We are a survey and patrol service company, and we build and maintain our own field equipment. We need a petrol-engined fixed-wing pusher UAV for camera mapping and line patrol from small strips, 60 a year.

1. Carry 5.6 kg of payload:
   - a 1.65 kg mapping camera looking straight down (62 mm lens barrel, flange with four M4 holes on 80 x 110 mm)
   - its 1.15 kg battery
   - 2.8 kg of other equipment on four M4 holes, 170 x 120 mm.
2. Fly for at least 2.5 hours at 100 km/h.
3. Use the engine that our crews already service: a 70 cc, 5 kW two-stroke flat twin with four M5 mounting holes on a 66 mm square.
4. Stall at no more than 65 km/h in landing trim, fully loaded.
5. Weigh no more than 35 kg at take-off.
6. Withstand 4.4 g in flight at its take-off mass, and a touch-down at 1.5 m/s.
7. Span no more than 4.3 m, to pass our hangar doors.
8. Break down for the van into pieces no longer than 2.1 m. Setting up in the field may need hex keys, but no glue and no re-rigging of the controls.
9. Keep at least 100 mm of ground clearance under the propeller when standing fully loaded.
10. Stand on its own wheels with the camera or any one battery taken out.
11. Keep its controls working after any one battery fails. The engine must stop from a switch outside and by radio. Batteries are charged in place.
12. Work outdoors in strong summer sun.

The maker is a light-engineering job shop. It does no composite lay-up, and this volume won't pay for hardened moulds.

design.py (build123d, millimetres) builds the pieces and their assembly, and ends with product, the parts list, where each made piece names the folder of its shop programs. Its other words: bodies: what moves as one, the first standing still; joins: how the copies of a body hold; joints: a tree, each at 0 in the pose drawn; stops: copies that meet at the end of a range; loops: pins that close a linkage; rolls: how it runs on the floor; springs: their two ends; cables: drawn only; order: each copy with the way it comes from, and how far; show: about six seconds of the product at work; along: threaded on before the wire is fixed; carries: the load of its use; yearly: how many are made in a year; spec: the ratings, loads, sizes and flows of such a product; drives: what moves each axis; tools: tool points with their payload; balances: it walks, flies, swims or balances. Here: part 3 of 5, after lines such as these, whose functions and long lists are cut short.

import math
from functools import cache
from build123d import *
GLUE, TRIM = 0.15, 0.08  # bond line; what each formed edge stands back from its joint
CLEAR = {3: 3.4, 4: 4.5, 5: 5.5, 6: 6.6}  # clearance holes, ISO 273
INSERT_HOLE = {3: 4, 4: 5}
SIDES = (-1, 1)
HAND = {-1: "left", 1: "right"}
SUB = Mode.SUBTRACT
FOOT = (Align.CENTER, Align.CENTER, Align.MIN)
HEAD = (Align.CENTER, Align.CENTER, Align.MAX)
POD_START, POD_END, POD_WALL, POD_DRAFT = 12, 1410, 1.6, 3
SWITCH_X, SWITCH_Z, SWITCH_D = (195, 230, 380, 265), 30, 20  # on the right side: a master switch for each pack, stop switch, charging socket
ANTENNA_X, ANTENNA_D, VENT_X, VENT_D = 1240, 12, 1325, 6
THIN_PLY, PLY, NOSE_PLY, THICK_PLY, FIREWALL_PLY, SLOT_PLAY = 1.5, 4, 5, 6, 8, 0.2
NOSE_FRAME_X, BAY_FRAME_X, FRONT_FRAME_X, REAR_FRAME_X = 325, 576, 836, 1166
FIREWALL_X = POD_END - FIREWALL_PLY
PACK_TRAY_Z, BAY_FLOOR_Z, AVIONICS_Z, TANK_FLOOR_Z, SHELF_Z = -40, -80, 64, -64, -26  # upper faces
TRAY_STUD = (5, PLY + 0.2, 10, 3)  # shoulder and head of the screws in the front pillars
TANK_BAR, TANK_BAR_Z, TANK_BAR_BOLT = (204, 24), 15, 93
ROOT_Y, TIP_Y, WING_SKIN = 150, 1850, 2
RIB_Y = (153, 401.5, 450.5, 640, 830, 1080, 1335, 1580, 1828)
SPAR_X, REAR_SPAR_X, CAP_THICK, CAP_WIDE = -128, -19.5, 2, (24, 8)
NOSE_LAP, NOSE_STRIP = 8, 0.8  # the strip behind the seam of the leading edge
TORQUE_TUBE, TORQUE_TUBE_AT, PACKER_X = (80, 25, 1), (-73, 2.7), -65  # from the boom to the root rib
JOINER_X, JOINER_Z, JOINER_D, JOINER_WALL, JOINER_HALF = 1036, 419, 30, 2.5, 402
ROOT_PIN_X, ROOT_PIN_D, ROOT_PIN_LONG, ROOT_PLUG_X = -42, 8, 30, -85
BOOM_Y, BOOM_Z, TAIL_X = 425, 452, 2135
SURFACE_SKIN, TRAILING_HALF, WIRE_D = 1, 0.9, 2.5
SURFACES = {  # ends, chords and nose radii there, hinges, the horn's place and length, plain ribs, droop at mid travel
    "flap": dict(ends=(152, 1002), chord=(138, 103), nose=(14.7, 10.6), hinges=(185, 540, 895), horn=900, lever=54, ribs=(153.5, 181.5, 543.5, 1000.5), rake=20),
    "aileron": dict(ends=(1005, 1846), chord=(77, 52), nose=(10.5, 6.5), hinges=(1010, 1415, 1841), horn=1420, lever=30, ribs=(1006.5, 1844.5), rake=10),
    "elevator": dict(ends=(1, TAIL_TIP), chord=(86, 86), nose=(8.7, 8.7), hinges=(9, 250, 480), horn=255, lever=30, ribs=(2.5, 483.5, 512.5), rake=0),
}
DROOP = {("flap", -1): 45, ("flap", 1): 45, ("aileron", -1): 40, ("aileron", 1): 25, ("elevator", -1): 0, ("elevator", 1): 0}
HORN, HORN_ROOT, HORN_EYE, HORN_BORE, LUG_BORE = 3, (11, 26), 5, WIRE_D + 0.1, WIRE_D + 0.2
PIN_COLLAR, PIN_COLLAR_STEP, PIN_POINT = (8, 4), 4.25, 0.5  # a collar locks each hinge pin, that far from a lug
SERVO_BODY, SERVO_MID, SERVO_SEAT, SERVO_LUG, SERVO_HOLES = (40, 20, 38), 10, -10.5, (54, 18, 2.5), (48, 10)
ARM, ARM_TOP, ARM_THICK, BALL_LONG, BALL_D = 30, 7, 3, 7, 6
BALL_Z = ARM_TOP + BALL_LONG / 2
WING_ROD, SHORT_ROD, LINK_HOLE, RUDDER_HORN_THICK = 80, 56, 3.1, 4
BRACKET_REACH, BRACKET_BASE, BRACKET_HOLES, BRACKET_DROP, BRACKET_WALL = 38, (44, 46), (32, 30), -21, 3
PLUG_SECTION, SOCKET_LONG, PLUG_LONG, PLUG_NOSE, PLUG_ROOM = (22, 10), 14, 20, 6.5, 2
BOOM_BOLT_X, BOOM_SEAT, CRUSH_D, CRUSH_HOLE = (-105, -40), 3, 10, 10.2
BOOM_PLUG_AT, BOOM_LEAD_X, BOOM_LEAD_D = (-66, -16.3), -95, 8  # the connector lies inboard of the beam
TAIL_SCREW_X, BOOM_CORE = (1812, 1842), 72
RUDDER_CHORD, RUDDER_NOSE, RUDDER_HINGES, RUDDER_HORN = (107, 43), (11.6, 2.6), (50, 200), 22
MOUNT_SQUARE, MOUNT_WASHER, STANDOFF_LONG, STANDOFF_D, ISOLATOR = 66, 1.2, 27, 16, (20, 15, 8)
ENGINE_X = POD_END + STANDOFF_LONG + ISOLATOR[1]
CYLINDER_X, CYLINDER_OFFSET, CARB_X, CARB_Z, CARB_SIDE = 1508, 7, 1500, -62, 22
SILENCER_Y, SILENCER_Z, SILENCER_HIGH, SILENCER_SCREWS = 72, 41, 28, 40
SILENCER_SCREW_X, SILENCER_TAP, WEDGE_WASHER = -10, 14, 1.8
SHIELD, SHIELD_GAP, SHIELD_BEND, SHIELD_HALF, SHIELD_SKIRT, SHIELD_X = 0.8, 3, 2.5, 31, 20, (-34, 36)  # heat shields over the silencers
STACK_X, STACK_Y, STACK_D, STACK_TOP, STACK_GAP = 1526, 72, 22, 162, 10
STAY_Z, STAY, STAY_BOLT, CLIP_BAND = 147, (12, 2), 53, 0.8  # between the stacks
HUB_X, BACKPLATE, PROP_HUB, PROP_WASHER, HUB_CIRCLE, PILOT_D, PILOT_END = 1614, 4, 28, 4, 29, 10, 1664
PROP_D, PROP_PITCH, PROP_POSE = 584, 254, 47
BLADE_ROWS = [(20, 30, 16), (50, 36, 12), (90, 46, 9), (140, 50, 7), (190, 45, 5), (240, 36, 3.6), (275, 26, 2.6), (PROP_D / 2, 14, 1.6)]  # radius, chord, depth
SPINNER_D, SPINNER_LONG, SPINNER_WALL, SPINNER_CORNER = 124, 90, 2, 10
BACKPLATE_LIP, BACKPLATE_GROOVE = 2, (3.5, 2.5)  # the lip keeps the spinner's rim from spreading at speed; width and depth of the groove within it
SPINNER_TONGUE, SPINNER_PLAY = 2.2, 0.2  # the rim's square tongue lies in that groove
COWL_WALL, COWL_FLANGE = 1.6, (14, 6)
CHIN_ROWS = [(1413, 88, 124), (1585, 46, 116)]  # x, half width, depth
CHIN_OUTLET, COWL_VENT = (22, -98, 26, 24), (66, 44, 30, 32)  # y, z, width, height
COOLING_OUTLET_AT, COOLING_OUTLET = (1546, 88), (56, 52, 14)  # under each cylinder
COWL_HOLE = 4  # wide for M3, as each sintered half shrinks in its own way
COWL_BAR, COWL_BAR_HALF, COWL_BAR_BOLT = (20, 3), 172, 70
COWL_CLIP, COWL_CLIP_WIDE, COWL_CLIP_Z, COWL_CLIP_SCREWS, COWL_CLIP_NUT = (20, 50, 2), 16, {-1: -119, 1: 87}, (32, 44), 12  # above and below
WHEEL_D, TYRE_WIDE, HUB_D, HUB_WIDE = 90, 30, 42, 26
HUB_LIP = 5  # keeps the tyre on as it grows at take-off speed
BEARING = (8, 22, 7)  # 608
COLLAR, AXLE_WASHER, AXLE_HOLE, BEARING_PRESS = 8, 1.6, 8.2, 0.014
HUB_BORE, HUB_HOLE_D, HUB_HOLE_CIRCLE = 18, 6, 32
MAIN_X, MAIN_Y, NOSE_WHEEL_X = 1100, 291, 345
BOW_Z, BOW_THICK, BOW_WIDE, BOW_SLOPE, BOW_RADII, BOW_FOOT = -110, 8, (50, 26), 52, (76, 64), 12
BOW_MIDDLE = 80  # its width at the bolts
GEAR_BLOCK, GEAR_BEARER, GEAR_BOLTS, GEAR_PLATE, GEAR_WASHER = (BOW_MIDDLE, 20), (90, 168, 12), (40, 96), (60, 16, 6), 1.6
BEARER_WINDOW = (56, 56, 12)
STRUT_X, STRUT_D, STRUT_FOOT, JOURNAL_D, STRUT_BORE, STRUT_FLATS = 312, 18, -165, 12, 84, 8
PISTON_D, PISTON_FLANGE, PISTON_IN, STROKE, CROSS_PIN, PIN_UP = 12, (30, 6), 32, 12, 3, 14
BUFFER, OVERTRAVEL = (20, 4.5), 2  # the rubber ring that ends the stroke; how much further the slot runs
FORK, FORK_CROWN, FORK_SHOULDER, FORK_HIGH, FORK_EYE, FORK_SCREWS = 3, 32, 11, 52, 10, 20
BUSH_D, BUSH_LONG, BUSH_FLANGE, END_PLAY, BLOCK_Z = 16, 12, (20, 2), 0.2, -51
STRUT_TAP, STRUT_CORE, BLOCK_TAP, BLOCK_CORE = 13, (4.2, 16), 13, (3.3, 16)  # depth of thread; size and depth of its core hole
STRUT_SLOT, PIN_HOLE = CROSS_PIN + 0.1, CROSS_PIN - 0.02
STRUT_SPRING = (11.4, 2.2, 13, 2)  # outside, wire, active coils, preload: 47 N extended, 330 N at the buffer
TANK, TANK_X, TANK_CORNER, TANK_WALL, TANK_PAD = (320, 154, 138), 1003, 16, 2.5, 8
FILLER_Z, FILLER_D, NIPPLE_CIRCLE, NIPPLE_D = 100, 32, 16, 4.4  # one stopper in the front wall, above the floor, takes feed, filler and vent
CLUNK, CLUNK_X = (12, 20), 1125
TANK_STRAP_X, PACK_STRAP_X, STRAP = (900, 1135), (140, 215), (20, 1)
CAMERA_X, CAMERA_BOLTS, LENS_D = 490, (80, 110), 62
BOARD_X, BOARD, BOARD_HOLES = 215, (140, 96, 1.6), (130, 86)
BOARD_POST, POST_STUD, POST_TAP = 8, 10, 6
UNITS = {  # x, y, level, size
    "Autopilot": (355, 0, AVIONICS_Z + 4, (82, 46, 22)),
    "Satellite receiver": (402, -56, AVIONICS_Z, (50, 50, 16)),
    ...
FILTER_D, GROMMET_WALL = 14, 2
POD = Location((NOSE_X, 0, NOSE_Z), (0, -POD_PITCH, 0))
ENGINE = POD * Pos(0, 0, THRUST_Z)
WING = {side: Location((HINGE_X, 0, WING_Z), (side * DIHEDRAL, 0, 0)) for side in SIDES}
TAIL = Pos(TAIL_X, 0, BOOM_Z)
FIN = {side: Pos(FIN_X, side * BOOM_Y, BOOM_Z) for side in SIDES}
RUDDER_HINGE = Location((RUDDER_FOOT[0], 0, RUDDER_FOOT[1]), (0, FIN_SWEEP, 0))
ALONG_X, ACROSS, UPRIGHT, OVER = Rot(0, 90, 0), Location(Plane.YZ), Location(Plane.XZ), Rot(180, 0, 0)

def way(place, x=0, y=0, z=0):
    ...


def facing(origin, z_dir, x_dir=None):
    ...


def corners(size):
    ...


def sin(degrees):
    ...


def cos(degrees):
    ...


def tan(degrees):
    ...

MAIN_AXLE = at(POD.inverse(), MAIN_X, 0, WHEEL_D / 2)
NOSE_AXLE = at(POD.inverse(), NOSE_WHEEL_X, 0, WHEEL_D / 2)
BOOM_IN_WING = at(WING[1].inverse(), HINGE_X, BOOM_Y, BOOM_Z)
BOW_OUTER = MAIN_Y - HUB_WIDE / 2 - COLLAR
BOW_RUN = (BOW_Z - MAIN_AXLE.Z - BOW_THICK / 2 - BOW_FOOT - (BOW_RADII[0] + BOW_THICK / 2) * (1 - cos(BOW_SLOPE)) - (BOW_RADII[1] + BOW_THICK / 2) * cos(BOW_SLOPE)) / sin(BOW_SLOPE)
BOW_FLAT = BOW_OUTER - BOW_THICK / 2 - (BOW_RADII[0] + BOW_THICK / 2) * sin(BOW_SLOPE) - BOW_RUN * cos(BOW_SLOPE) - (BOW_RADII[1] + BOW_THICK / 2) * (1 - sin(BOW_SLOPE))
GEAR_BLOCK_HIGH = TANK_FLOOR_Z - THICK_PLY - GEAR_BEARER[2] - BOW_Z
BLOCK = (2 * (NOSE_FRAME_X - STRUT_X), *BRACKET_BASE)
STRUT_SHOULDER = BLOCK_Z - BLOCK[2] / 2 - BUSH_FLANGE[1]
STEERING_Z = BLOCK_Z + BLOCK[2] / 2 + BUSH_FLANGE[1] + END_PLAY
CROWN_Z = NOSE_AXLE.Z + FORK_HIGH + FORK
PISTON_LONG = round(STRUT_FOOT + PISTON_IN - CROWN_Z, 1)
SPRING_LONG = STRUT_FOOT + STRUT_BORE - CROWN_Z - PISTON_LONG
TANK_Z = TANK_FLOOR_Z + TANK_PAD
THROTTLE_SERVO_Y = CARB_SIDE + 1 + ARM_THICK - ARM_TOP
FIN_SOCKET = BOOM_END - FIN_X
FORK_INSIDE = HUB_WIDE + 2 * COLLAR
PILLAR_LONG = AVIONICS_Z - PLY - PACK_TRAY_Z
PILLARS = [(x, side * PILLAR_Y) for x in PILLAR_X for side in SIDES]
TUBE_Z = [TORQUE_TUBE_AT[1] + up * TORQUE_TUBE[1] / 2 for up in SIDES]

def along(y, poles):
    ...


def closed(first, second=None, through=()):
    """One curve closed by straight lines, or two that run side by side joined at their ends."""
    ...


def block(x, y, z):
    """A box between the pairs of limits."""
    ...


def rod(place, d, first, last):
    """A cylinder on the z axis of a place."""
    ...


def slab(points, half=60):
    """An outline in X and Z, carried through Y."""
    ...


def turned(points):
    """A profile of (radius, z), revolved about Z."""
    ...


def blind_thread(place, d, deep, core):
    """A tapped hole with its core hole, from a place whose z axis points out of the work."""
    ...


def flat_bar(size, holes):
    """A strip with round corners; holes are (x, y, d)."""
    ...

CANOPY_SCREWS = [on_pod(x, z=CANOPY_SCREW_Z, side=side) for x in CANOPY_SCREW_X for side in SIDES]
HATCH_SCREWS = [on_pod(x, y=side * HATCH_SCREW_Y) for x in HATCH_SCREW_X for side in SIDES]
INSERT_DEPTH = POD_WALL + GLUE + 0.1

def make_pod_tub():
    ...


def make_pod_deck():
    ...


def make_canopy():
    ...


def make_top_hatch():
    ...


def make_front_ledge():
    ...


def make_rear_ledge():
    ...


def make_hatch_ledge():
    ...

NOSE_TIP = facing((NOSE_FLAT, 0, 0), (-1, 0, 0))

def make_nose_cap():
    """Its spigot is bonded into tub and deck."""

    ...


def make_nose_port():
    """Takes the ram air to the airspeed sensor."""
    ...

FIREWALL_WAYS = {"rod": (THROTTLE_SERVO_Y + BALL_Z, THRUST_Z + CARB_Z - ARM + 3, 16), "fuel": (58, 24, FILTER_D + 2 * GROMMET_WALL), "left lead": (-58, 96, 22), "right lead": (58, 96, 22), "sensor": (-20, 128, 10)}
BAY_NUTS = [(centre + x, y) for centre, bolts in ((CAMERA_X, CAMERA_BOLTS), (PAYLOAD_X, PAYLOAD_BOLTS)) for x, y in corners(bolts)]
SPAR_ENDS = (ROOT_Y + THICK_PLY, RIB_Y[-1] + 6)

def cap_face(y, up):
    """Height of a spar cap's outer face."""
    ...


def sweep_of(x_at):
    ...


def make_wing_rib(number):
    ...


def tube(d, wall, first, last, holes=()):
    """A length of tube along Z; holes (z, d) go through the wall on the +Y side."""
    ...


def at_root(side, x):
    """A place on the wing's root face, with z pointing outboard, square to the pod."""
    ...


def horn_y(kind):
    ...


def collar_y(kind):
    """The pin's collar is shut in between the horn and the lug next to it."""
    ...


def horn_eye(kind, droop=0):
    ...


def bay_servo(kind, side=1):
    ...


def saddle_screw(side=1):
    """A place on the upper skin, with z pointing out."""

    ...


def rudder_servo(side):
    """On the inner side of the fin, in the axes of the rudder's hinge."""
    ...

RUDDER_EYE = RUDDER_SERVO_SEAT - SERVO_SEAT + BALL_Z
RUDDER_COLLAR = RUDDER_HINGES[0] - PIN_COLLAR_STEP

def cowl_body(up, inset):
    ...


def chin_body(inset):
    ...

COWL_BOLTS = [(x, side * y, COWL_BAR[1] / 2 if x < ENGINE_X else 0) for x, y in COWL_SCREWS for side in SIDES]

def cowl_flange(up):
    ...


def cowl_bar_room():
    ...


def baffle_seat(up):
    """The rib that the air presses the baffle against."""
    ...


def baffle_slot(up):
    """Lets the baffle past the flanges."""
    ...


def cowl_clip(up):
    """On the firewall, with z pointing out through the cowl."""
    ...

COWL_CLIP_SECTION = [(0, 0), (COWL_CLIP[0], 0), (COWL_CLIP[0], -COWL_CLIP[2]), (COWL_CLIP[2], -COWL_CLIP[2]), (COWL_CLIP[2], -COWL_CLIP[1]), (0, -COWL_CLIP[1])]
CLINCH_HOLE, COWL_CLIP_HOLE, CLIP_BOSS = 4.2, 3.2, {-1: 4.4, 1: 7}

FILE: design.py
def make_cowl_clip():
    with BuildPart() as part:
        with BuildSketch(Plane.XZ):
            Polygon(*COWL_CLIP_SECTION, align=None)
        extrude(amount=COWL_CLIP_WIDE / 2, both=True)
        add([rod(Pos(COWL_CLIP_NUT, 0, 0), CLINCH_HOLE, -5, 1), *(rod(Pos(0, 0, -v) * ALONG_X, COWL_CLIP_HOLE, -1, 5) for v in COWL_CLIP_SCREWS)], mode=SUB)
    return part.part


def clip_boss(up):
    """Stands on the clip; the screw's head lies in a recess."""
    place = cowl_clip(up) * Pos(COWL_CLIP_NUT, 0, 0)
    return rod(place, 11, 0, CLIP_BOSS[up] - 1.4), [rod(place, CLEAR[3], -1, 20), rod(place, 6.5, 3, 20)]


SHIELD_Z = SILENCER_HIGH + SHIELD_GAP + SHIELD  # its upper face, from the exhaust flange
SHIELD_HOLES = [(STACK_X - CYLINDER_X, 0, STACK_D + 4), *((SILENCER_SCREW_X, side * SILENCER_SCREWS / 2, CLEAR[5]) for side in SIDES)]


def make_heat_shield():
    """A channel over the silencer, with the cooling air passing on both its faces. Its upper face is z = 0."""
    with BuildPart() as part:
        with BuildSketch(Plane.YZ.offset(SHIELD_X[0])):
            for grow, mode in ((SHIELD, Mode.ADD), (0, SUB)):
                with BuildSketch(mode=mode) as side:
                    with Locations((0, grow - SHIELD)):
                        Rectangle(2 * (SHIELD_HALF + grow), SHIELD_SKIRT, align=(Align.CENTER, Align.MAX))
                    fillet(side.vertices().group_by(Axis.Y)[-1], SHIELD_BEND + grow)
        extrude(amount=SHIELD_X[1] - SHIELD_X[0])
        add([rod(Pos(x, y, 0), d, -2, 1) for x, y, d in SHIELD_HOLES], mode=SUB)
    return part.part


def make_stack_stay():
    return flat_bar((2 * STAY_BOLT + STAY[0], *STAY), [(side * STAY_BOLT, 0, CLEAR[4]) for side in SIDES])


def make_upper_cowl():
    boss, screw = clip_boss(1)
    with BuildPart() as part:
        add(cowl_body(1, 0))
        add(cowl_body(1, COWL_WALL), mode=SUB)
        add([cowl_flange(1), baffle_seat(1), boss])
        add([cowl_bar_room(), baffle_slot(1), *screw], mode=SUB)
        add([rod(Pos(x, y, 0), COWL_HOLE, -1, 10) for x, y, _ in COWL_BOLTS], mode=SUB)
        add([rod(Pos(x, y, 0), 7.5, COWL_FLANGE[1], 90) for x, y, _ in COWL_BOLTS], mode=SUB)
        add([rod(Pos(STACK_X, side * STACK_Y, 0), STACK_D + 2 * STACK_GAP, 50, 130) for side in SIDES], mode=SUB)
        with BuildSketch(Plane.YZ.offset(1570)):
            with Locations([(side * COWL_VENT[0], COWL_VENT[1]) for side in SIDES]):
                Ellipse(COWL_VENT[2] / 2, COWL_VENT[3] / 2)
        extrude(amount=50, mode=SUB)
    return part.part


def make_lower_cowl():
    boss, screw = clip_boss(-1)
    with BuildPart() as part:
        add(cowl_body(-1, 0))
        add(chin_body(0))
        add(cowl_body(-1, COWL_WALL), mode=SUB)
        add(chin_body(COWL_WALL), mode=SUB)
        add([cowl_flange(-1), baffle_seat(-1), boss])
        add([cowl_bar_room(), baffle_slot(-1), *screw], mode=SUB)
        with BuildSketch(Plane.XY.offset(-20)):
            with Locations([(COOLING_OUTLET_AT[0], side * COOLING_OUTLET_AT[1]) for side in SIDES]):
                RectangleRounded(*COOLING_OUTLET)
        extrude(amount=-100, mode=SUB)
        add([rod(Pos(x, y, 0), INSERT_HOLE[3], -8, 1) for x, y, _ in COWL_BOLTS], mode=SUB)
        with BuildSketch(Plane.YZ.offset(CHIN_ROWS[1][0] - 3)):
            with Locations([(side * CHIN_OUTLET[0] * 0.7, CHIN_OUTLET[1]) for side in SIDES]):
                Ellipse(CHIN_OUTLET[2] / 2 - 2, CHIN_OUTLET[3] / 2 - 1)
        extrude(amount=5, mode=SUB)
    return part.part


HUB_BOLTS = [(HUB_CIRCLE / 2 * cos(a), HUB_CIRCLE / 2 * sin(a)) for a in range(0, 360, 90)]
PILOT_BORE = PILOT_D + 0.05
GROOVE_OUTER, GROOVE_FLOOR = SPINNER_D / 2 - BACKPLATE_LIP, BACKPLATE - BACKPLATE_GROOVE[1]
GROOVE_INNER = GROOVE_OUTER - BACKPLATE_GROOVE[0]
GROOVE_PROFILE = [(GROOVE_OUTER + 0.5, BACKPLATE), (GROOVE_OUTER, BACKPLATE - 0.5), (GROOVE_OUTER, GROOVE_FLOOR), (GROOVE_INNER, GROOVE_FLOOR), (GROOVE_INNER, BACKPLATE)]
BACKPLATE_PROFILE = [(PILOT_BORE / 2, 0), (SPINNER_D / 2, 0), (SPINNER_D / 2, BACKPLATE), *GROOVE_PROFILE, (PILOT_BORE / 2, BACKPLATE)]
WASHER_D = 42
BACKPLATE_HOLES = (22, 86)  # lightening holes and their circle


def hub_disc(profile):
    with BuildPart() as part:
        add(turned(profile))
        add([rod(Pos(x, y, 0), 5.3, -1, 10) for x, y in HUB_BOLTS], mode=SUB)
        add([rod(Rot(0, 0, turn) * Pos(BACKPLATE_HOLES[1] / 2, 0, 0), BACKPLATE_HOLES[0], -1, 10) for turn in range(0, 360, 45)], mode=SUB)
    return part.part


def make_backplate():
    return hub_disc(BACKPLATE_PROFILE)


def make_prop_washer():
    with BuildPart() as part:
        with BuildSketch():
            Circle(WASHER_D / 2)
            Circle(PILOT_D / 2 + 0.15, mode=SUB)
            with Locations(HUB_BOLTS):
                Circle(2.75, mode=SUB)
        extrude(amount=PROP_WASHER)
    return part.part


SPINNER_SEAT = SPINNER_LONG - 12


def make_spinner():
    """z from the backplate's front face."""
    r, pilot = SPINNER_D / 2, PILOT_END - HUB_X + 0.05
    outer, foot = GROOVE_OUTER - SPINNER_PLAY, BACKPLATE - SPINNER_TONGUE
    inner = outer - SPINNER_TONGUE
    with BuildPart() as part:
        with BuildSketch(Plane.XZ):
            with BuildLine():
                ThreePointArc((r, BACKPLATE), (r * 0.63, SPINNER_LONG * 0.53), (6, SPINNER_LONG + 2))
                Polyline((6, SPINNER_LONG + 2), (4.6, SPINNER_LONG + 2), (4.6, SPINNER_SEAT), (2.75, SPINNER_SEAT), (2.75, pilot), (6.5, pilot), (8, SPINNER_SEAT + 2), (13, SPINNER_SEAT + 2))
                ThreePointArc((13, SPINNER_SEAT + 2), (r * 0.63 - 1.2 * SPINNER_WALL, SPINNER_LONG * 0.53), (inner, 7))
                Polyline((inner, 7), (inner, foot), (outer, foot), (outer, BACKPLATE), (r, BACKPLATE))
            make_face()
        revolve(axis=Axis.Z)
        for turn in range(0, 360, 120):
            with BuildSketch(Plane(Rot(0, 0, turn) * Pos(0, 25, 0) * Rot(-90, 0, 0))):
                RectangleRounded(42, 2 * (BACKPLATE + PROP_HUB + 3), SPINNER_CORNER)
            extrude(amount=45, mode=SUB)
    return part.part


# ================================================================ landing gear
BOW_DROP = BOW_Z - MAIN_AXLE.Z
BOW_ARCS = [math.radians(turn) * (r + BOW_THICK / 2) for turn, r in zip((BOW_SLOPE, 90 - BOW_SLOPE), BOW_RADII)]
BOW_SHOULDER = [(BOW_MIDDLE / 2, (GEAR_BOLTS[1] + GEAR_BLOCK[1]) / 2), (BOW_WIDE[0] / 2, BOW_FLAT - 4)]


def make_main_bow():
    """Its upper face is z = 0; it is widest at the bolts, and tapers again along the straight of each leg."""
    t, (r1, r2) = BOW_THICK, BOW_RADII
    knee = Vector(BOW_FLAT, -r1 - t)
    shin = knee + Vector(sin(BOW_SLOPE), cos(BOW_SLOPE)) * (r1 + t / 2)
    down = Vector(cos(BOW_SLOPE), -sin(BOW_SLOPE))
    ankle = Vector(BOW_OUTER - t - r2, BOW_FOOT - BOW_DROP)
    with BuildPart() as part:
        with BuildSketch(Plane.YZ):
            with BuildLine():
                for d in (0, t):
                    out = Vector(sin(BOW_SLOPE), cos(BOW_SLOPE))
                    Line((0, d - t), (BOW_FLAT, d - t))
                    RadiusArc((BOW_FLAT, d - t), knee + out * (r1 + d), r1 + d)
                    Line(knee + out * (r1 + d), ankle + out * (r2 + d))
                    RadiusArc(ankle + out * (r2 + d), ankle + (r2 + d, 0), r2 + d)
                    Line(ankle + (r2 + d, 0), (BOW_OUTER - t + d, -BOW_DROP))
                Line((0, 0), (0, -t))
                Line((BOW_OUTER - t, -BOW_DROP), (BOW_OUTER, -BOW_DROP))
            make_face()
        extrude(amount=BOW_WIDE[0] / 2, both=True)
        with BuildSketch():
            edge = [(BOW_MIDDLE / 2, 0), *BOW_SHOULDER]
            Polygon(*edge, *((-x, y) for x, y in edge[::-1]), align=None)
        extrude(amount=-t)
        with BuildSketch(Plane((0, shin.X, shin.Y), x_dir=(1, 0, 0), z_dir=(0, -down.Y, down.X))):
            for side in SIDES:
                wide, narrow = (side * w / 2 for w in BOW_WIDE)
                add(Face(Wire.make_polygon([(wide, 0), (narrow, BOW_RUN), (narrow, 200), (2 * wide, 200), (2 * wide, 0)])))
        extrude(amount=40, both=True, mode=SUB)
        axle = facing((0, BOW_OUTER, -BOW_DROP), (0, 1, 0))
        add(rod(axle, BOW_WIDE[1], -t, 0) & block((-30, 30), (0, 400), (-400, -BOW_DROP)))
        add(rod(axle, AXLE_HOLE, -10, 1), mode=SUB)
        mirror(about=Plane.XZ)
        add([rod(Pos(x, y, 0), CLEAR[6], -10, 1) for x, y in corners(GEAR_BOLTS)], mode=SUB)
    return part.part


GEAR_BOLT_X = [side * GEAR_BOLTS[0] / 2 for side in SIDES]


def make_gear_block():
    """The bow rocks on two of them, and is free to flex between."""
    with BuildPart() as part:
        Box(*GEAR_BLOCK, GEAR_BLOCK_HIGH, align=FOOT)
        add([rod(Pos(x, 0, 0), CLEAR[6], -1, 60) for x in GEAR_BOLT_X], mode=SUB)
    return part.part


def make_gear_bearer():
    """Spreads the landing load under the tank floor, out to both side plates."""
    with BuildPart() as part:
        with BuildSketch():
            RectangleRounded(*GEAR_BEARER[:2], 20)
            RectangleRounded(*BEARER_WINDOW, mode=SUB)
            with Locations(corners(GEAR_BOLTS)):
                Circle(CLEAR[6] / 2, mode=SUB)
        extrude(amount=GEAR_BEARER[2])
    return part.part


def make_gear_plate():
    """A nut plate, tapped M6, that lies flush in the tank floor."""
    return flat_bar(GEAR_PLATE, [(x, 0, 6) for x in GEAR_BOLT_X])


HUB_OUTSIDE = [(HUB_D / 2 + HUB_LIP - 0.5, 0), (HUB_D / 2 + HUB_LIP, 0.5), (HUB_D / 2 + HUB_LIP, 2), (HUB_D / 2, 2)]
HUB_SEAT = (BEARING[1] - BEARING_PRESS) / 2  # M7
HUB_INSIDE = [(HUB_BORE / 2, BEARING[2]), (HUB_SEAT, BEARING[2]), (HUB_SEAT, 0.5), (HUB_SEAT + 0.5, 0)]
HUB_HOLES = [(HUB_HOLE_CIRCLE / 2 * cos(a), HUB_HOLE_CIRCLE / 2 * sin(a)) for a in range(0, 360, 60)]


def make_wheel_hub():
    near = [(r, z - HUB_WIDE / 2) for r, z in HUB_INSIDE + HUB_OUTSIDE]
    with BuildPart() as part:
        add(turned(near + [(r, -z) for r, z in near[::-1]]))
        add([rod(Pos(x, y, 0), HUB_HOLE_D, -20, 20) for x, y in HUB_HOLES], mode=SUB)
    return part.part


def spacer_profile(long):
    return [(AXLE_HOLE / 2, 0), (5.7, 0), (6, 0.3), (6, long - 0.3), (5.7, long), (AXLE_HOLE / 2, long)]


def make_axle_collar():
    return turned(spacer_profile(COLLAR))


def make_bearing_spacer():
    return turned(spacer_profile(HUB_WIDE - 2 * BEARING[2]))


def make_strut_block():
    """Axes as for the strut, z from the block's middle."""
    with BuildPart() as part:
        Box(*BLOCK)
        Cylinder(BUSH_D / 2, BLOCK[2], mode=SUB)
        add([blind_thread(Pos(BLOCK[0] / 2, y, z) * ALONG_X, 4, BLOCK_TAP, BLOCK_CORE) for y, z in corners(BRACKET_HOLES)], mode=SUB)
    return part.part


BUSH_BORE = JOURNAL_D + 0.1
BUSH = [(BUSH_BORE / 2, -BUSH_FLANGE[1]), (BUSH_FLANGE[0] / 2, -BUSH_FLANGE[1]), (BUSH_FLANGE[0] / 2, 0), (BUSH_D / 2 + 0.03, 0), (BUSH_D / 2 + 0.03, BUSH_LONG - 0.5), (BUSH_D / 2 - 0.5, BUSH_LONG), (BUSH_BORE / 2, BUSH_LONG)]


def make_strut_bush():
    return turned(BUSH)


STRUT_NECK, STRUT_STEP = STRUT_SHOULDER - STRUT_FOOT, STEERING_Z - STRUT_FOOT
STRUT_LONG = STRUT_STEP + ARM_THICK - 0.2

SLOT_RUN = STROKE + OVERTRAVEL
STRUT_OUTSIDE = [(STRUT_D / 2 - 0.5, 0), (STRUT_D / 2, 0.5), (STRUT_D / 2, STRUT_NECK), (JOURNAL_D / 2, STRUT_NECK), (JOURNAL_D / 2, STRUT_LONG - 0.5), (JOURNAL_D / 2 - 0.5, STRUT_LONG)]


def make_nose_strut():
    """z from its foot; a cross slot guides the piston, and two flats carry the steering arm."""
    with BuildPart() as part:
        add(turned([*STRUT_OUTSIDE, (0, STRUT_LONG), (0, STRUT_BORE), (PISTON_D / 2, STRUT_BORE), (PISTON_D / 2, 0)]))
        add(blind_thread(Pos(0, 0, STRUT_LONG), 5, STRUT_TAP, STRUT_CORE), mode=SUB)
        with BuildSketch(Plane.YZ):
            with Locations((0, PIN_UP + SLOT_RUN / 2)):
                SlotCenterToCenter(SLOT_RUN, STRUT_SLOT, rotation=90)
        extrude(amount=STRUT_D, both=True, mode=SUB)
        add([block((side * STRUT_FLATS / 2, side * 10), (-10, 10), (STRUT_STEP, STRUT_LONG + 1)) for side in SIDES], mode=SUB)
    return part.part


PISTON_R = PISTON_D / 2 - 0.025
PISTON = [(0, 0), (PISTON_FLANGE[0] / 2, 0), (PISTON_FLANGE[0] / 2, PISTON_FLANGE[1] - 0.5), (PISTON_FLANGE[0] / 2 - 0.5, PISTON_FLANGE[1]), (PISTON_R, PISTON_FLANGE[1]), (PISTON_R, PISTON_LONG - 0.5), (PISTON_R - 0.5, PISTON_LONG), (0, PISTON_LONG)]
PIN_Z = STRUT_FOOT + PIN_UP - 0.05


def make_nose_piston():
    with BuildPart() as part:
        add(turned(PISTON))
        add(rod(Pos(0, 0, PIN_Z - CROWN_Z) * ALONG_X, PIN_HOLE, -10, 10), mode=SUB)
        add([rod(Pos(side * FORK_SCREWS / 2, 0, 0), 4, -1, PISTON_FLANGE[1]) for side in SIDES], mode=SUB)  # M4
    return part.part


FORK_TRAIL = NOSE_AXLE.X - STRUT_X
FORK_LEG = [(-FORK_CROWN / 2, 0), (-FORK_CROWN / 2, -26), (FORK_TRAIL - FORK_EYE, -FORK - FORK_HIGH), (FORK_TRAIL + FORK_EYE, -FORK - FORK_HIGH), (FORK_CROWN / 2, -26), (FORK_CROWN / 2, 0)]


def make_nose_fork():
    """The top of its crown is z = 0."""
    with BuildPart() as part:
        with BuildSketch(Plane.YZ):
            for grow, mode in ((FORK, Mode.ADD), (0, SUB)):
                top, flat, half = grow - FORK, FORK_INSIDE / 2 - FORK_SHOULDER + grow * tan(22.5), FORK_INSIDE / 2 + grow
                right = [(flat, top), (half, top + flat - half), (half, -100)]
                with BuildSketch(mode=mode) as side:
                    Polygon(*((-y, z) for y, z in right), *right[::-1], align=None)
                    fillet(side.vertices().sort_by(Axis.Y)[2:], FORK + grow)
        extrude(amount=40, both=True)
        with BuildSketch(Plane.XZ):
            Polygon(*FORK_LEG, align=None)
            with Locations((FORK_TRAIL, -FORK - FORK_HIGH)):
                Circle(FORK_EYE)
                Circle(AXLE_HOLE / 2, mode=SUB)
        extrude(amount=40, both=True, mode=Mode.INTERSECT)
        add([rod(Pos(side * FORK_SCREWS / 2, 0, 0), CLEAR[4], -5, 1) for side in SIDES], mode=SUB)
    return part.part


def make_steering_arm():
    with BuildPart() as part:
        with BuildSketch():
            Circle(10.5)
            Polygon((-8, 0), (8, 0), (4.5, ARM), (-4.5, ARM), align=None)
            with Locations((0, ARM)):
                Circle(4.5)
                Circle(LINK_HOLE / 2, mode=SUB)
            with BuildSketch(mode=SUB):
                Circle(JOURNAL_D / 2 + 0.1)
                Rectangle(STRUT_FLATS + 0.1, 20, mode=Mode.INTERSECT)
        extrude(amount=ARM_THICK)
    return part.part


def make_strut_spring():
    """The room that its coils take, as fitted."""
    return tube(*STRUT_SPRING[:2], 0, SPRING_LONG)


# ================================================================ tank and power board
def tank_body(inset):
    with BuildPart() as part:
        with Locations((0, 0, TANK[2] / 2)):
            Box(*(size - 2 * inset for size in TANK))
        fillet(part.edges(), TANK_CORNER - inset)
    return part.part


FILLER = facing((-TANK[0] / 2, 0, FILLER_Z), (-1, 0, 0), (0, 1, 0))


def make_tank():
    with BuildPart() as part:
        add(tank_body(0))
        add(tank_body(TANK_WALL), mode=SUB)
        add(rod(FILLER, FILLER_D, -10, 1), mode=SUB)
    return part.part


TANK_PAD_X, TANK_PAD_SIZE = (885, 1003, 1135), (44, 116)


def pad(size, thick):
    with BuildPart() as part:
        with BuildSketch():
            RectangleRounded(*size, 5)
        extrude(amount=thick)
    return part.part


def make_tank_pad():
    return pad(TANK_PAD_SIZE, TANK_PAD)


def make_autopilot_pad():
    return pad(UNITS["Autopilot"][3][:2], UNITS["Autopilot"][2] - AVIONICS_Z)


def make_power_board():
    with BuildPart() as part:
        with BuildSketch():
            Rectangle(*BOARD[:2])
            with Locations(corners(BOARD_HOLES)):
                Circle(1.6, mode=SUB)
        extrude(amount=BOARD[2])
    return part.part


# ================================================================ bought parts
def socket_key(part, af, top, deep):
    with BuildPart() as keyed:
        add(part)
        with BuildSketch(Plane.XY.offset(top)):
            RegularPolygon(af / 2, 6, major_radius=False)
        extrude(amount=-deep, mode=SUB)
    return keyed.part


@cache
def cap_screw(d, long):
    head, key = {3: (5.5, 2.5), 4: (7, 3), 5: (8.5, 4), 6: (10, 5)}[d]
    return socket_key(turned([(0, -long), (d / 2, -long), (d / 2, 0), (head / 2, 0), (head / 2, d), (0, d)]), key, d, 0.55 * d)


@cache
def button_screw(d, long):
    head, key = {3: (5.7, 2), 4: (7.6, 2.5), 5: (9.5, 3), 8: (14, 5)}[d]
    return socket_key(turned([(0, -long), (d / 2, -long), (d / 2, 0), (head / 2, 0), (head / 2, 0.08 * d), (0.42 * head, 0.3 * d), (0.25 * head, 0.55 * d), (0, 0.55 * d)]), key, 0.55 * d, 0.35 * d)


@cache
def tapping_screw(d, long):
    head, high = {2.2: (4.2, 1.8), 2.9: (5.5, 2.4)}[d]
    return turned([(0, -long), (0.1 * d, -long), (d / 2, 0.8 * d - long), (d / 2, 0), (head / 2, 0), (head / 2, 0.58 * high), (0.33 * head, high), (0, high)])


@cache
def lock_nut(d):
    af, hexagon, high = {3: (5.5, 2.4, 4), 4: (7, 3.2, 5), 8: (13, 6.8, 9.2)}[d]
    with BuildPart() as part:
        with BuildSketch():
            RegularPolygon(af / 2, 6, major_radius=False)
        extrude(amount=hexagon)
        Cylinder(0.45 * af, high, align=FOOT)
        Cylinder(d / 2, high, align=FOOT, mode=SUB)
    return part.part


@cache
def ring(bore, outside, first, last):
    return turned([(bore / 2, first), (outside / 2, first), (outside / 2, last), (bore / 2, last)])


@cache
def dowel(d, long):
    c = 0.1 * d
    return turned([(0, 0), (d / 2 - c, 0), (d / 2, c), (d / 2, long - c), (d / 2 - c, long), (0, long)])


def set_screw():
    return socket_key(turned([(0, -3), (1.15, -3), (1.5, -2.65), (1.5, 0), (0, 0)]), 1.5, 0, 1.2)


def clinch_nut():
    return turned([(1.5, -0.9), (CLINCH_HOLE / 2, -0.9), (CLINCH_HOLE / 2, 0), (3.15, 0), (3.15, 1.5), (1.5, 1.5)])


def make_tee_nut():
    return turned([(2, -1), (7.5, -1), (7.5, 0), (2.75, 0), (2.75, PLY - 0.2), (2, PLY - 0.2)])


def make_servo():
    with BuildPart() as part:
        with Locations((SERVO_MID, 0, 0)):
            Box(*SERVO_BODY, align=HEAD)
        fillet(part.edges().filter_by(Axis.Z), 2)
        with BuildSketch(Plane((SERVO_MID, 0, SERVO_SEAT))):
            RectangleRounded(*SERVO_LUG[:2], 1.5)
            with Locations(corners(SERVO_HOLES)):
                Circle(1.6, mode=SUB)
        extrude(amount=SERVO_LUG[2])
        Cylinder(6.5, 2, align=FOOT)
        add(rod(Pos(0, 0, 0), 6.06, -5, 3), mode=SUB)
    return part.part


def lever(shaft, first):
    """An arm on its shaft, with an M3 hole for a ball link."""
    with BuildPart() as part:
        with BuildSketch(Plane.XY.offset(ARM_TOP)):
            Circle(6)
            Polygon((0, -5), (ARM, -3.5), (ARM, 3.5), (0, 5), align=None)
            with Locations((ARM, 0)):
                Circle(3.5)
                Circle(1.5, mode=SUB)
        extrude(amount=-ARM_THICK)
        add(rod(Pos(0, 0, 0), shaft, first, ARM_TOP + 1.5))
    return part.part


def make_servo_arm():
    return lever(6, -4.95)


def make_throttle_lever():
    return lever(5, -14.95)


def make_link_ball():
    with BuildPart() as part:
        Sphere(BALL_D / 2)
        Cylinder(2.2, BALL_LONG)
        Cylinder(1.5, BALL_LONG, mode=SUB)
    return part.part


def make_pushrod(long, twist=0):
    with BuildPart() as end:
        Cylinder(4.5, 3)
        add(rod(ALONG_X, 4.4, 4, 18))
        Sphere(BALL_D / 2 + 0.03, mode=SUB)
    with BuildPart() as part:
        add([end.part, end.part.moved(Pos(long, 0, 0) * Rot(twist, 0, 180)), rod(ALONG_X, 3, 10, long - 10)])
    return part.part


def keyed(size, first, last):
    long, wide = size[0] / 2, size[1] / 2
    return Solid.extrude(Face(Wire.make_polygon([(-long, -wide, first), (long, -wide, first), (long, wide - 2, first), (long - 2, wide, first), (2 - long, wide, first), (-long, wide - 2, first)])), (0, 0, last - first))


LATCH = [(3.3, -5.5), (4, -3), (3.3, -3)]  # a barb on each side of the plug's nose


def make_socket():
    with BuildPart() as part:
        Box(*PLUG_SECTION, SOCKET_LONG, align=HEAD)
        add([keyed((19, 7), -PLUG_NOSE - 0.5, 1), block((-2.3, 2.3), (-6, 6), (-6, -2.9))], mode=SUB)
    return part.part


def make_plug():
    """It hangs on a loop of lead, and is latched in by hand before the joint is closed; then the loop is stowed behind it."""
    with BuildPart() as part:
        add(keyed((18.8, 6.8), -PLUG_NOSE, 1))
        chamfer(part.edges().group_by(Axis.Z)[0], 0.8)
        Box(*PLUG_SECTION, PLUG_LONG, align=FOOT)
        add([slab(LATCH, 2).moved(Rot(0, 0, turn)) for turn in (90, 270)])
    return part.part


def make_pin_collar():
    with BuildPart() as part:
        Cylinder(PIN_COLLAR[0] / 2, PIN_COLLAR[1])
        add([rod(Pos(0, 0, 0), WIRE_D + 0.1, -5, 5), rod(ALONG_X, 3, 0, 5)], mode=SUB)
    return part.part


PLUG_CAP_Y = 150


def make_crankcase():
    """Two-stroke flat twin with its carburettor and plug caps."""
    with BuildPart() as part:
        with BuildSketch(Plane.YZ.offset(ENGINE_X)):
            RectangleRounded(MOUNT_SQUARE + 16, MOUNT_SQUARE + 16, 8)
            with Locations(corners((MOUNT_SQUARE, MOUNT_SQUARE))):
                Circle(2.5, mode=SUB)
        extrude(amount=9)
        add(turned([(0, ENGINE_X + 8), (30, ENGINE_X + 8), (36, ENGINE_X + 18), (36, 1545), (23, 1562), (20, 1596), (0, 1596)]).moved(ALONG_X))
        for side in SIDES:
            barrel = facing((CYLINDER_X + side * CYLINDER_OFFSET, 0, 0), (0, side, 0), (1, 0, 0))
            add([rod(barrel, 50, 25, 112), rod(barrel, 16, 112, 126), rod(barrel, 19, 126, PLUG_CAP_Y)])
            with BuildSketch(*[Plane(barrel * Pos(0, 0, v)) for v in range(54, 115, 6)]):
                RectangleRounded(70, 70, 16)
            extrude(amount=2)
            add(block((CYLINDER_X - 26, CYLINDER_X + 6), (side * (SILENCER_Y - 26), side * (SILENCER_Y + 26)), (10, SILENCER_Z)))
            add([rod(Pos(CYLINDER_X + SILENCER_SCREW_X, side * SILENCER_Y + v * SILENCER_SCREWS / 2, SILENCER_Z), 5, -SILENCER_TAP, 1) for v in SIDES], mode=SUB)
        add(block((CARB_X - 20, CARB_X + 20), (-CARB_SIDE, CARB_SIDE), (CARB_Z - 14, -28)))
        add([rod(Pos(CARB_X, 0, 0), 30, CARB_Z - 19, CARB_Z), rod(Pos(CARB_X - 20, 14, CARB_Z + 12) * ALONG_X, 4, -8, 1), block((1578, 1592), (-6, 6), (15, 27))])
        add([rod(Pos(CARB_X, 0, 0), 22, CARB_Z - 20, CARB_Z - 8), rod(facing((CARB_X, THROTTLE_SERVO_Y, CARB_Z), (0, 1, 0)), 5.06, -15, 10), rod(ALONG_X, 17.06, 1560, 1600)], mode=SUB)
    return part.part


def make_crankshaft():
    """z from the face of the propeller hub."""
    pilot = PILOT_END - HUB_X
    with BuildPart() as part:
        add(turned([(0, 1560.05 - HUB_X), (8.5, 1560.05 - HUB_X), (8.5, -17), (WASHER_D / 2, -17), (WASHER_D / 2, 0), (PILOT_D / 2, 0), (PILOT_D / 2, pilot), (2.5, pilot), (2.5, pilot - 16), (0, pilot - 16)]))
        add([rod(Pos(x, y, 0), 5, -17, 0) for x, y in HUB_BOLTS], mode=SUB)
    return part.part


def make_silencer():
    """z from the exhaust flange; x from the cylinders' middle."""
    with BuildPart() as part:
        Box(66, 56, SILENCER_HIGH, align=FOOT)
        fillet(part.edges().group_by(Axis.Z)[-1] + part.edges().filter_by(Axis.Z), 5)
        add(rod(Pos(STACK_X - CYLINDER_X, 0, 0), STACK_D, 10, STACK_TOP - SILENCER_Z))
        add(rod(Pos(STACK_X - CYLINDER_X, 0, 0), STACK_D - 2, 10, STACK_TOP), mode=SUB)
        add([rod(Pos(SILENCER_SCREW_X, side * SILENCER_SCREWS / 2, 0), 5.5, -1, 50) for side in SIDES], mode=SUB)
    return part.part


def make_stack_clip():
    """Its eye lies along X."""
    eye = STACK_Y - STAY_BOLT
    with BuildPart() as part:
        Cylinder(STACK_D / 2 + CLIP_BAND, STAY[0])
        add(block((0, eye + STAY[0] / 2), (-CLIP_BAND, CLIP_BAND), (-STAY[0] / 2, STAY[0] / 2)))
        add([rod(Pos(0, 0, 0), STACK_D, -10, 10), rod(Pos(eye, 0, 0) * UPRIGHT, CLEAR[4], -2, 2)], mode=SUB)
    return part.part


def make_isolator():
    d, long, stud = ISOLATOR
    return turned([(0, -stud), (2.5, -stud), (2.5, 0), (d / 2, 0), (d / 2, 2), (d / 2 - 1.5, long / 2), (d / 2, long - 2), (d / 2, long), (2.5, long), (2.5, long + stud), (0, long + stud)])


def make_propeller():
    """z from the front of its hub; it turns left-handed about z, and drives the air that way."""
    sections = []
    for radius, chord, thick in BLADE_ROWS:
        pitch = min(math.degrees(math.atan(PROP_PITCH / (2 * math.pi * radius))), 36)
        back, face = ([(-0.42 * chord, 0), (-0.42 * chord, v * thick * 0.6), (0, v * thick * 1.4), (0.58 * chord, 0)] for v in (-1, 0.35))
        sections.append(closed(along(0, back), along(0, face)).moved(Pos(0, radius, PROP_HUB / 2) * Rot(0, 0, 180) * Rot(0, -pitch, 0)))
    blade = Solid.make_loft(sections)
    with BuildPart() as part:
        Cylinder(29, PROP_HUB, align=FOOT)
        add([blade.moved(Rot(0, 0, turn)) for turn in range(0, 360, 120)])
        add([rod(Pos(0, 0, 0), PILOT_BORE, -1, 40), *(rod(Pos(x, y, 0), 5.3, -1, 40) for x, y in HUB_BOLTS)], mode=SUB)
    return part.part


def make_tyre():
    r, seat, half = WHEEL_D / 2, HUB_D / 2 - 0.6, TYRE_WIDE / 2  # it is stretched onto the hub
    inner, lip = HUB_WIDE / 2 - 2, HUB_D / 2 + HUB_LIP
    with BuildPart() as part:
        with BuildSketch(Plane.XZ):
            with BuildLine():
                Polyline((r - half, half), (lip + 2, half - 1), (lip + 0.2, inner), (seat, inner), (seat, -inner), (lip + 0.2, -inner), (lip + 2, 1 - half), (r - half, -half))
                ThreePointArc((r - half, -half), (r, 0), (r - half, half))
            make_face()
        revolve(axis=Axis.Z)
    return part.part


def case(size, corner=2):
    with BuildPart() as part:
        Box(*size, align=FOOT)
        fillet(part.edges().filter_by(Axis.Z), corner)
    return part.part


def make_camera():
    """z from its mounting flange; the lens looks down."""
    with BuildPart() as part:
        with BuildSketch():
            RectangleRounded(CAMERA_BOLTS[0] + 16, CAMERA_BOLTS[1] + 16, 8)
            with Locations(corners(CAMERA_BOLTS)):
                Circle(2.25, mode=SUB)
        extrude(amount=4)
        add([rod(Pos(0, 0, 0), LENS_D, -27, 1), rod(Pos(0, 0, 0), LENS_D + 14, 1, 50), case((90, 90, 68), 8).moved(Pos(0, 0, 45))])
        add(rod(Pos(0, 0, 0), LENS_D - 8, -28, -24), mode=SUB)
    return part.part


def make_strap(wide, high, corner=0):
    """A loop along X round that width and height."""
    with BuildPart() as part:
        with BuildSketch(Plane.YZ):
            for grow, mode in ((STRAP[1], Mode.ADD), (0, SUB)):
                with BuildSketch(mode=mode) as loop:
                    with Locations((0, high / 2)):
                        Rectangle(wide + 2 * grow, high + 2 * grow)
                    if corner + grow:
                        fillet(loop.vertices().group_by(Axis.Y)[-1], corner + grow)
        extrude(amount=STRAP[0] / 2, both=True)
    return part.part


NIPPLES = [Pos(NIPPLE_CIRCLE / 2 * cos(turn), NIPPLE_CIRCLE / 2 * sin(turn), 0) * Rot(0, 0, spur) for turn, spur in ((-60, 0), (60, 0), (180, -90))]  # feed, filler, vent


def make_filler_cap():
    r = 1.11 * FILLER_D / 2
    with BuildPart() as part:
        add(turned([(0, -10), (FILLER_D / 2 - 1, -10), (r, -5), (r, 0), (r + 3, 0), (r + 3, 4), (0, 4)]))
        add([rod(place, 0.9 * NIPPLE_D, -11, 5) for place in NIPPLES], mode=SUB)
    return part.part


def make_grommet(hole, long):
    """As moulded: it is squeezed between the hole and what passes through it."""
    inside, outside = 0.96 * (hole / 2 - GROMMET_WALL), 1.03 * hole / 2
    return turned([(inside, -long), (outside - 0.6, -long), (outside, 1 - long), (outside, 0), (outside + 2, 0), (outside + 2, GROMMET_WALL), (inside, GROMMET_WALL)])


def make_lead_grommet(hole, bore):
    """Is split, so that it closes round a lead whose cap or plug has passed the hole."""
    outside = 1.03 * hole / 2
    return turned([(bore / 2, -FIREWALL_PLY), (outside - 0.6, -FIREWALL_PLY), (outside, 1 - FIREWALL_PLY), (outside, 0), (outside + 2, 0), (outside + 2, GROMMET_WALL), (bore / 2, GROMMET_WALL)])


def make_clunk():
    """The weight at the end of the pickup hose, which follows the fuel."""
    d, long = CLUNK
    return turned([(1.5, -long / 2), (d / 2 - 1, -long / 2), (d / 2, 1 - long / 2), (d / 2, long / 2 - 8), (2.2, long / 2 - 7), (2.2, long / 2), (1.5, long / 2)])


def make_board_post():
    with BuildPart() as part:
        with BuildSketch():
            RegularPolygon(5.5 / 2, 6, major_radius=False)
        extrude(amount=BOARD_POST)
        add(rod(Pos(0, 0, 0), 3, -POST_STUD, 0))
        add(rod(Pos(0, 0, 0), 3, BOARD_POST - POST_TAP, BOARD_POST), mode=SUB)
    return part.part


ELBOW_STEM, ELBOW_SPUR = -22, (16, 0, 12)  # the ends of its two barbs


def barb(first, last):
    """Half a spigot for hose of 3 mm bore, from its tip."""
    way_in = math.copysign(1, last - first)
    return [(1.5, first), (1.8, first), (NIPPLE_D / 2 + 0.2, first + 4 * way_in), (NIPPLE_D / 2, first + 4 * way_in), (NIPPLE_D / 2, last)]


def make_tank_elbow():
    """The hoses inside the tank, and the clunk, are fitted on the bench and go in with the stopper."""
    spur = Pos(0, 0, ELBOW_SPUR[2]) * ALONG_X
    with BuildPart() as part:
        add([turned([*barb(ELBOW_STEM, 5), (1.5, 5)]), rod(Pos(0, 0, 0), 9, 4, 16), turned([*barb(ELBOW_SPUR[0], 0), (1.5, 0)]).moved(spur)])
        add([rod(Pos(0, 0, 0), 3, 0, ELBOW_SPUR[2] + 1.6), rod(spur, 2.9, 0, 10)], mode=SUB)
    return part.part


def make_panel_port(d, flange, high):
    """A fitting through the pod's wall, with a barb inside."""
    return turned([*barb(-24, -12), (d / 2 - 0.1, -11), (d / 2 - 0.1, 0), (flange / 2, 0), (flange / 2 - 0.5, high), (1.5, high)])


def make_pillar():
    with BuildPart() as part:
        with BuildSketch():
            RegularPolygon(7 / 2, 6, major_radius=False)
        extrude(amount=PILLAR_LONG)
        add([rod(Pos(0, 0, z), 4, -10, 10) for z in (0, PILLAR_LONG)], mode=SUB)
    return part.part


def make_tray_stud():
    d, long, head, high = TRAY_STUD
    return socket_key(turned([(0, -8), (2, -8), (2, 0), (d / 2, 0), (d / 2, long), (head / 2, long), (head / 2, long + high), (0, long + high)]), 2.5, long + high, 2)


def make_vent_nipple():
    return turned([(1.5, -12), (VENT_D / 2 - 0.7, -12), (VENT_D / 2, -6), (VENT_D / 2, 0), (5, 0), (5, 2), (3, 3), (2.5, 20), (1.5, 20)])


def make_fuel_filter():
    return turned([(1.5, -22), (2.2, -22), (2.2, -14), (FILTER_D / 2, -12), (FILTER_D / 2, 12), (2.2, 14), (2.2, 22), (1.5, 22)])


def make_antenna():
    return turned([(0, -8), (ANTENNA_D / 2 - 0.1, -8), (ANTENNA_D / 2 - 0.1, 0), (32, 0), (31, 6), (24, 14), (12, 19), (0, 20)])


def make_rocker_switch(high=5):
    """The charging socket has the same body, under a flat cap."""
    r = SWITCH_D / 2 - 0.1
    with BuildPart() as part:
        add(turned([(0, -22), (r - 1, -22), (r, -8), (r, 0), (11.5, 0), (11.5, 1.5), (8, 2), (8, 4), (0, high)]))
        add([slab([(side * (r - 1), -9), (side * (r + 0.6), -POD_WALL - 0.6), (side * (r - 1), -POD_WALL - 0.6)], 2) for side in SIDES])
    return part.part


# ================================================================ where everything stands
def aimed(origin, x_dir, z_near):
    x_dir = Vector(x_dir).normalized()
    return facing(origin, Vector(z_near) - x_dir * Vector(z_near).dot(x_dir), x_dir)


def spanwise(side, x, sweep=0):
    """For a plate that stands along the span."""
    return facing((x, 0, 0), (side * cos(sweep), -sin(sweep), 0), (sin(sweep), side * cos(sweep), 0))


def leading_edge(section, side=1):
    sweep = sweep_of(lambda y: section(y, 1)[0][0])
    return facing((section(0, 1)[0][0] + NOSE_LAP, 0, 0), (-cos(sweep), side * sin(sweep), 0), (0, 0, 1))


def cap_place(side, up):
    first, last = (Vector(SPAR_X, side * y, cap_face(y, up) - up * CAP_THICK / 2) for y in SPAR_ENDS)
    return WING[side] * aimed(first, last - first, (0, 0, 1))


def carrier(kind, side):
    return TAIL if kind == "elevator" else WING[side]


def surface(kind, side):
    return carrier(kind, side) * Rot(0, DROOP[kind, side], 0)


def surface_ribs(kind, *numbers):
    return [surface(kind, side) * Pos(0, side * SURFACES[kind]["ribs"][n - 1], 0) * UPRIGHT for side in SIDES for n in numbers]


def surface_skins(kind, hand):
    return [surface(kind, side) * (Pos() if side == hand else OVER) for side in SIDES]


def surface_horns(kind):
    return [surface(kind, side) * Pos(0, side * horn_y(kind), 0) * UPRIGHT for side in SIDES]


def surface_wires(kind):
    return [surface(kind, side) * facing((0, side * SURFACES[kind]["ends"][0], 0), (0, side, 0)) for side in SIDES]


def linkage(name, servo, arm, far):
    """A servo, its arm, and the balls at both ends of its pushrod."""
    near = arm * Pos(ARM, 0, BALL_Z)
    return dict(name=name, servo=servo, arm=arm, near=near, far=far, rod=aimed(near.position, far.position - near.position, way(near, z=1)))


def surface_linkage(kind, side):
    base, servo, (x, z) = carrier(kind, side), bay_servo(kind, side), horn_eye(kind, DROOP[kind, side])
    reach = math.hypot(x + WING_ROD, z)
    swing = math.degrees(math.acos((reach**2 + ARM**2 - WING_ROD**2) / (2 * reach * ARM)) - math.atan2(x + WING_ROD, -z))
    arm, eye = (facing(origin, (0, side, 0), (-sin(swing), 0, -cos(swing))) for origin in (servo.position, (x, servo.position.Y, z)))
    return linkage(f"{HAND[side]} {kind}", base * servo, base * arm, base * eye * Pos(0, 0, BALL_Z))


def rudder_linkage(side):
    hinge, servo = FIN[side] * RUDDER_HINGE, rudder_servo(side)
    return linkage(f"{HAND[side]} rudder", hinge * servo, hinge * facing(servo.position, (0, -side, 0), (0, 0, 1)), hinge * Pos(0, -side * RUDDER_EYE, RUDDER_HORN))


STRUT = POD * Pos(STRUT_X, 0, 0)
STEERING_SERVO = POD * Pos(NOSE_FRAME_X + NOSE_PLY + BRACKET_REACH, 0, BLOCK_Z - BRACKET_DROP)
THROTTLE_SERVO = ENGINE * facing((FIREWALL_X - BRACKET_REACH, THROTTLE_SERVO_Y, CARB_Z), (0, 1, 0), (-1, 0, 0))
THROTTLE_ARM, THROTTLE_LEVER = (ENGINE * facing((x, THROTTLE_SERVO_Y, CARB_Z), (0, 1, 0), (0, 0, -1)) for x in (FIREWALL_X - BRACKET_REACH, CARB_X))
LINKS = [
    *(surface_linkage(kind, side) for kind in SURFACES for side in SIDES),
    *(rudder_linkage(side) for side in SIDES),
    linkage("nose steering", STEERING_SERVO, STEERING_SERVO * Rot(0, 0, 90), STRUT * Pos(0, ARM, STEERING_Z + ARM_THICK + BALL_LONG / 2)),
    linkage("throttle", THROTTLE_SERVO, THROTTLE_ARM, THROTTLE_LEVER * Pos(ARM, 0, BALL_Z)),
]
BALLS = [link[end] for link in LINKS for end in ("near", "far")]
LINK_GRIPS = [grip for link in LINKS for grip in (ARM_THICK, RUDDER_HORN_THICK if "rudder" in link["name"] else HORN)]
BAYS = [(kind, side) for kind in SURFACES for side in SIDES]
LUGS = [(kind, side, y) for kind, side in BAYS for y in SURFACES[kind]["hinges"]]
HUB = ENGINE * Pos(HUB_X, 0, 0) * Rot(PROP_POSE, 0, 0) * facing((0, 0, 0), (1, 0, 0), (0, 1, 0))
MOUNTS = [ENGINE * Pos(0, y, z) * ALONG_X for y, z in corners((MOUNT_SQUARE, MOUNT_SQUARE))]
SILENCERS = [ENGINE * Pos(CYLINDER_X, side * SILENCER_Y, SILENCER_Z) for side in SIDES]
AXLES = [*(facing((MAIN_X, side * MAIN_Y, WHEEL_D / 2), (0, side, 0)) for side in SIDES), facing((NOSE_WHEEL_X, 0, WHEEL_D / 2), (0, 1, 0))]
AXLE_GRIP = [(FORK_INSIDE / 2, FORK_INSIDE / 2 + BOW_THICK + AXLE_WASHER)] * 2 + [(FORK_INSIDE / 2 + FORK,) * 2]
BEARINGS = [axle * Pos(0, 0, z) for axle in AXLES for z in (-HUB_WIDE / 2, HUB_WIDE / 2 - BEARING[2])]
BOW = POD * Pos(MAIN_AXLE.X, 0, BOW_Z)
JOINER = {side: facing((JOINER_X, 0, JOINER_Z), (0, side, 0), (-side, 0, 0)) for side in SIDES}
BOOM = {side: facing((0, side * BOOM_Y, BOOM_Z), (1, 0, 0), (0, -1, 0)) for side in SIDES}
BOOM_BOLTS = [WING[side] * Pos(x, side * BOOM_IN_WING.Y, 0) for side in SIDES for x in BOOM_BOLT_X]
SADDLE_SCREWS = [WING[side] * saddle_screw(side) for side in SIDES]
UNDER_SADDLE_SCREWS = [place * Pos(0, 0, -WING_SKIN - GLUE) for place in SADDLE_SCREWS]
TAIL_SCREWS = [Pos(x, side * BOOM_Y, BOOM_Z) * OVER for side in SIDES for x in TAIL_SCREW_X]
PLUGS = [
    *(at_root(side, ROOT_PLUG_X) for side in SIDES),
    *(WING[side] * facing((BOOM_PLUG_AT[0], side * (BOOM_IN_WING.Y + BOOM_PLUG_AT[1]), TUBE_Z[1] + PLUG_SECTION[0] / 2), (1, 0, 0), (0, 0, 1)) for side in SIDES),
    *(FIN[side] * facing((FIN_SOCKET, 0, 0), (1, 0, 0), (0, 0, 1)) for side in SIDES),
]
BRACKET_SCREWS = [servo * Pos(BRACKET_WALL - BRACKET_REACH, y, BRACKET_DROP + z) * ALONG_X for servo in (STEERING_SERVO, THROTTLE_SERVO) for y, z in corners(BRACKET_HOLES)]
BAR_SCREWS = [ENGINE * Pos(POD_END + COWL_BAR[1], side * COWL_BAR_BOLT, -COWL_BAR[0] / 2) * ALONG_X for side in SIDES]
FIREWALL_NUTS = [place * Pos(0, 0, -BRACKET_WALL - FIREWALL_PLY) * OVER for place in BRACKET_SCREWS[4:] + BAR_SCREWS]
BAY_NUT_PLACES = [POD * Pos(x, y, BAY_FLOOR_Z) for x, y in BAY_NUTS]
TANK_BAR_SCREWS = [POD * facing((FRONT_FRAME_X, side * TANK_BAR_BOLT, TANK_BAR_Z), (-1, 0, 0)) for side in SIDES]
PILLAR_FEET = [POD * Pos(x, y, PACK_TRAY_Z) for x, y in PILLARS]
COWL_CLIPS = [ENGINE * cowl_clip(up) for up in SIDES]
SILENCER_BOLTS = [place * Pos(SILENCER_SCREW_X, v * SILENCER_SCREWS / 2, 0) for place in SILENCERS for v in SIDES]
STAY_BOLTS = [ENGINE * Pos(STACK_X + CLIP_BAND, side * STAY_BOLT, STAY_Z) * ALONG_X for side in SIDES]
GEAR_SCREWS = [BOW * Pos(x, y, -BOW_THICK) * OVER for x, y in corners(GEAR_BOLTS)]
PIN_COLLARS = [carrier(kind, side) * facing((0, side * collar_y(kind), 0), (0, side, 0), (0, 0, 1)) for kind, side in BAYS]
PIN_COLLARS += [FIN[side] * RUDDER_HINGE * facing((0, 0, RUDDER_COLLAR), (0, 0, 1), (0, -side, 0)) for side in SIDES]
BOARD_SCREWS = [POD * Pos(BOARD_X + x, y, AVIONICS_Z) for x, y in corners(BOARD_HOLES)]
STOPPER = POD * Pos(TANK_X, 0, TANK_Z) * FILLER
ELBOWS = [STOPPER * place for place in NIPPLES]
FILTER, *LEAD_WAYS, SENSOR_WAY = (POD * Pos(POD_END, *FIREWALL_WAYS[name][:2]) * ALONG_X for name in ("fuel", "left lead", "right lead", "sensor"))
PICKUP = POD * facing((CLUNK_X, 0, TANK_Z + TANK_WALL + CLUNK[0] / 2), (-1, 0, 0))


def unit(name):
    return POD * Pos(*UNITS[name][:3]) * case(UNITS[name][3])


def many(piece, places):
    return [place * piece for place in places]


def both_wings(piece, place):
    return [WING[side] * place(side) * piece for side in SIDES]


def under_boom(side, z):
    return Pos(TORQUE_TUBE_AT[0], side * BOOM_IN_WING.Y, z)


def wing_ribs(number):
    return both_wings(make_wing_rib(number), lambda side: Pos(0, side * RIB_Y[number - 1], 0) * UPRIGHT)


if __name__ == "__main__":
    assembly = Compound(children=[
        POD * make_pod_tub(),  # Pod tub-1
        POD * make_pod_deck(),  # Pod deck-1
        POD * make_canopy(),  # Canopy-1
        POD * make_top_hatch(),  # Top hatch-1
        POD * make_front_ledge(),  # Front ledge-1
        POD * make_rear_ledge(),  # Rear ledge-1
        POD * make_hatch_ledge(),  # Hatch ledge-1

        *many(ring(3, 4, -4, 0), [POD * place * Pos(0, 0, -INSERT_DEPTH) for place in CANOPY_SCREWS + HATCH_SCREWS]),  # Hatch insert
        *many(button_screw(3, 6), [POD * place for place in CANOPY_SCREWS + HATCH_SCREWS]),  # Hatch screw
        POD * make_nose_cap(),  # Nose cap-1
        POD * NOSE_TIP * make_nose_port(),  # Nose port-1
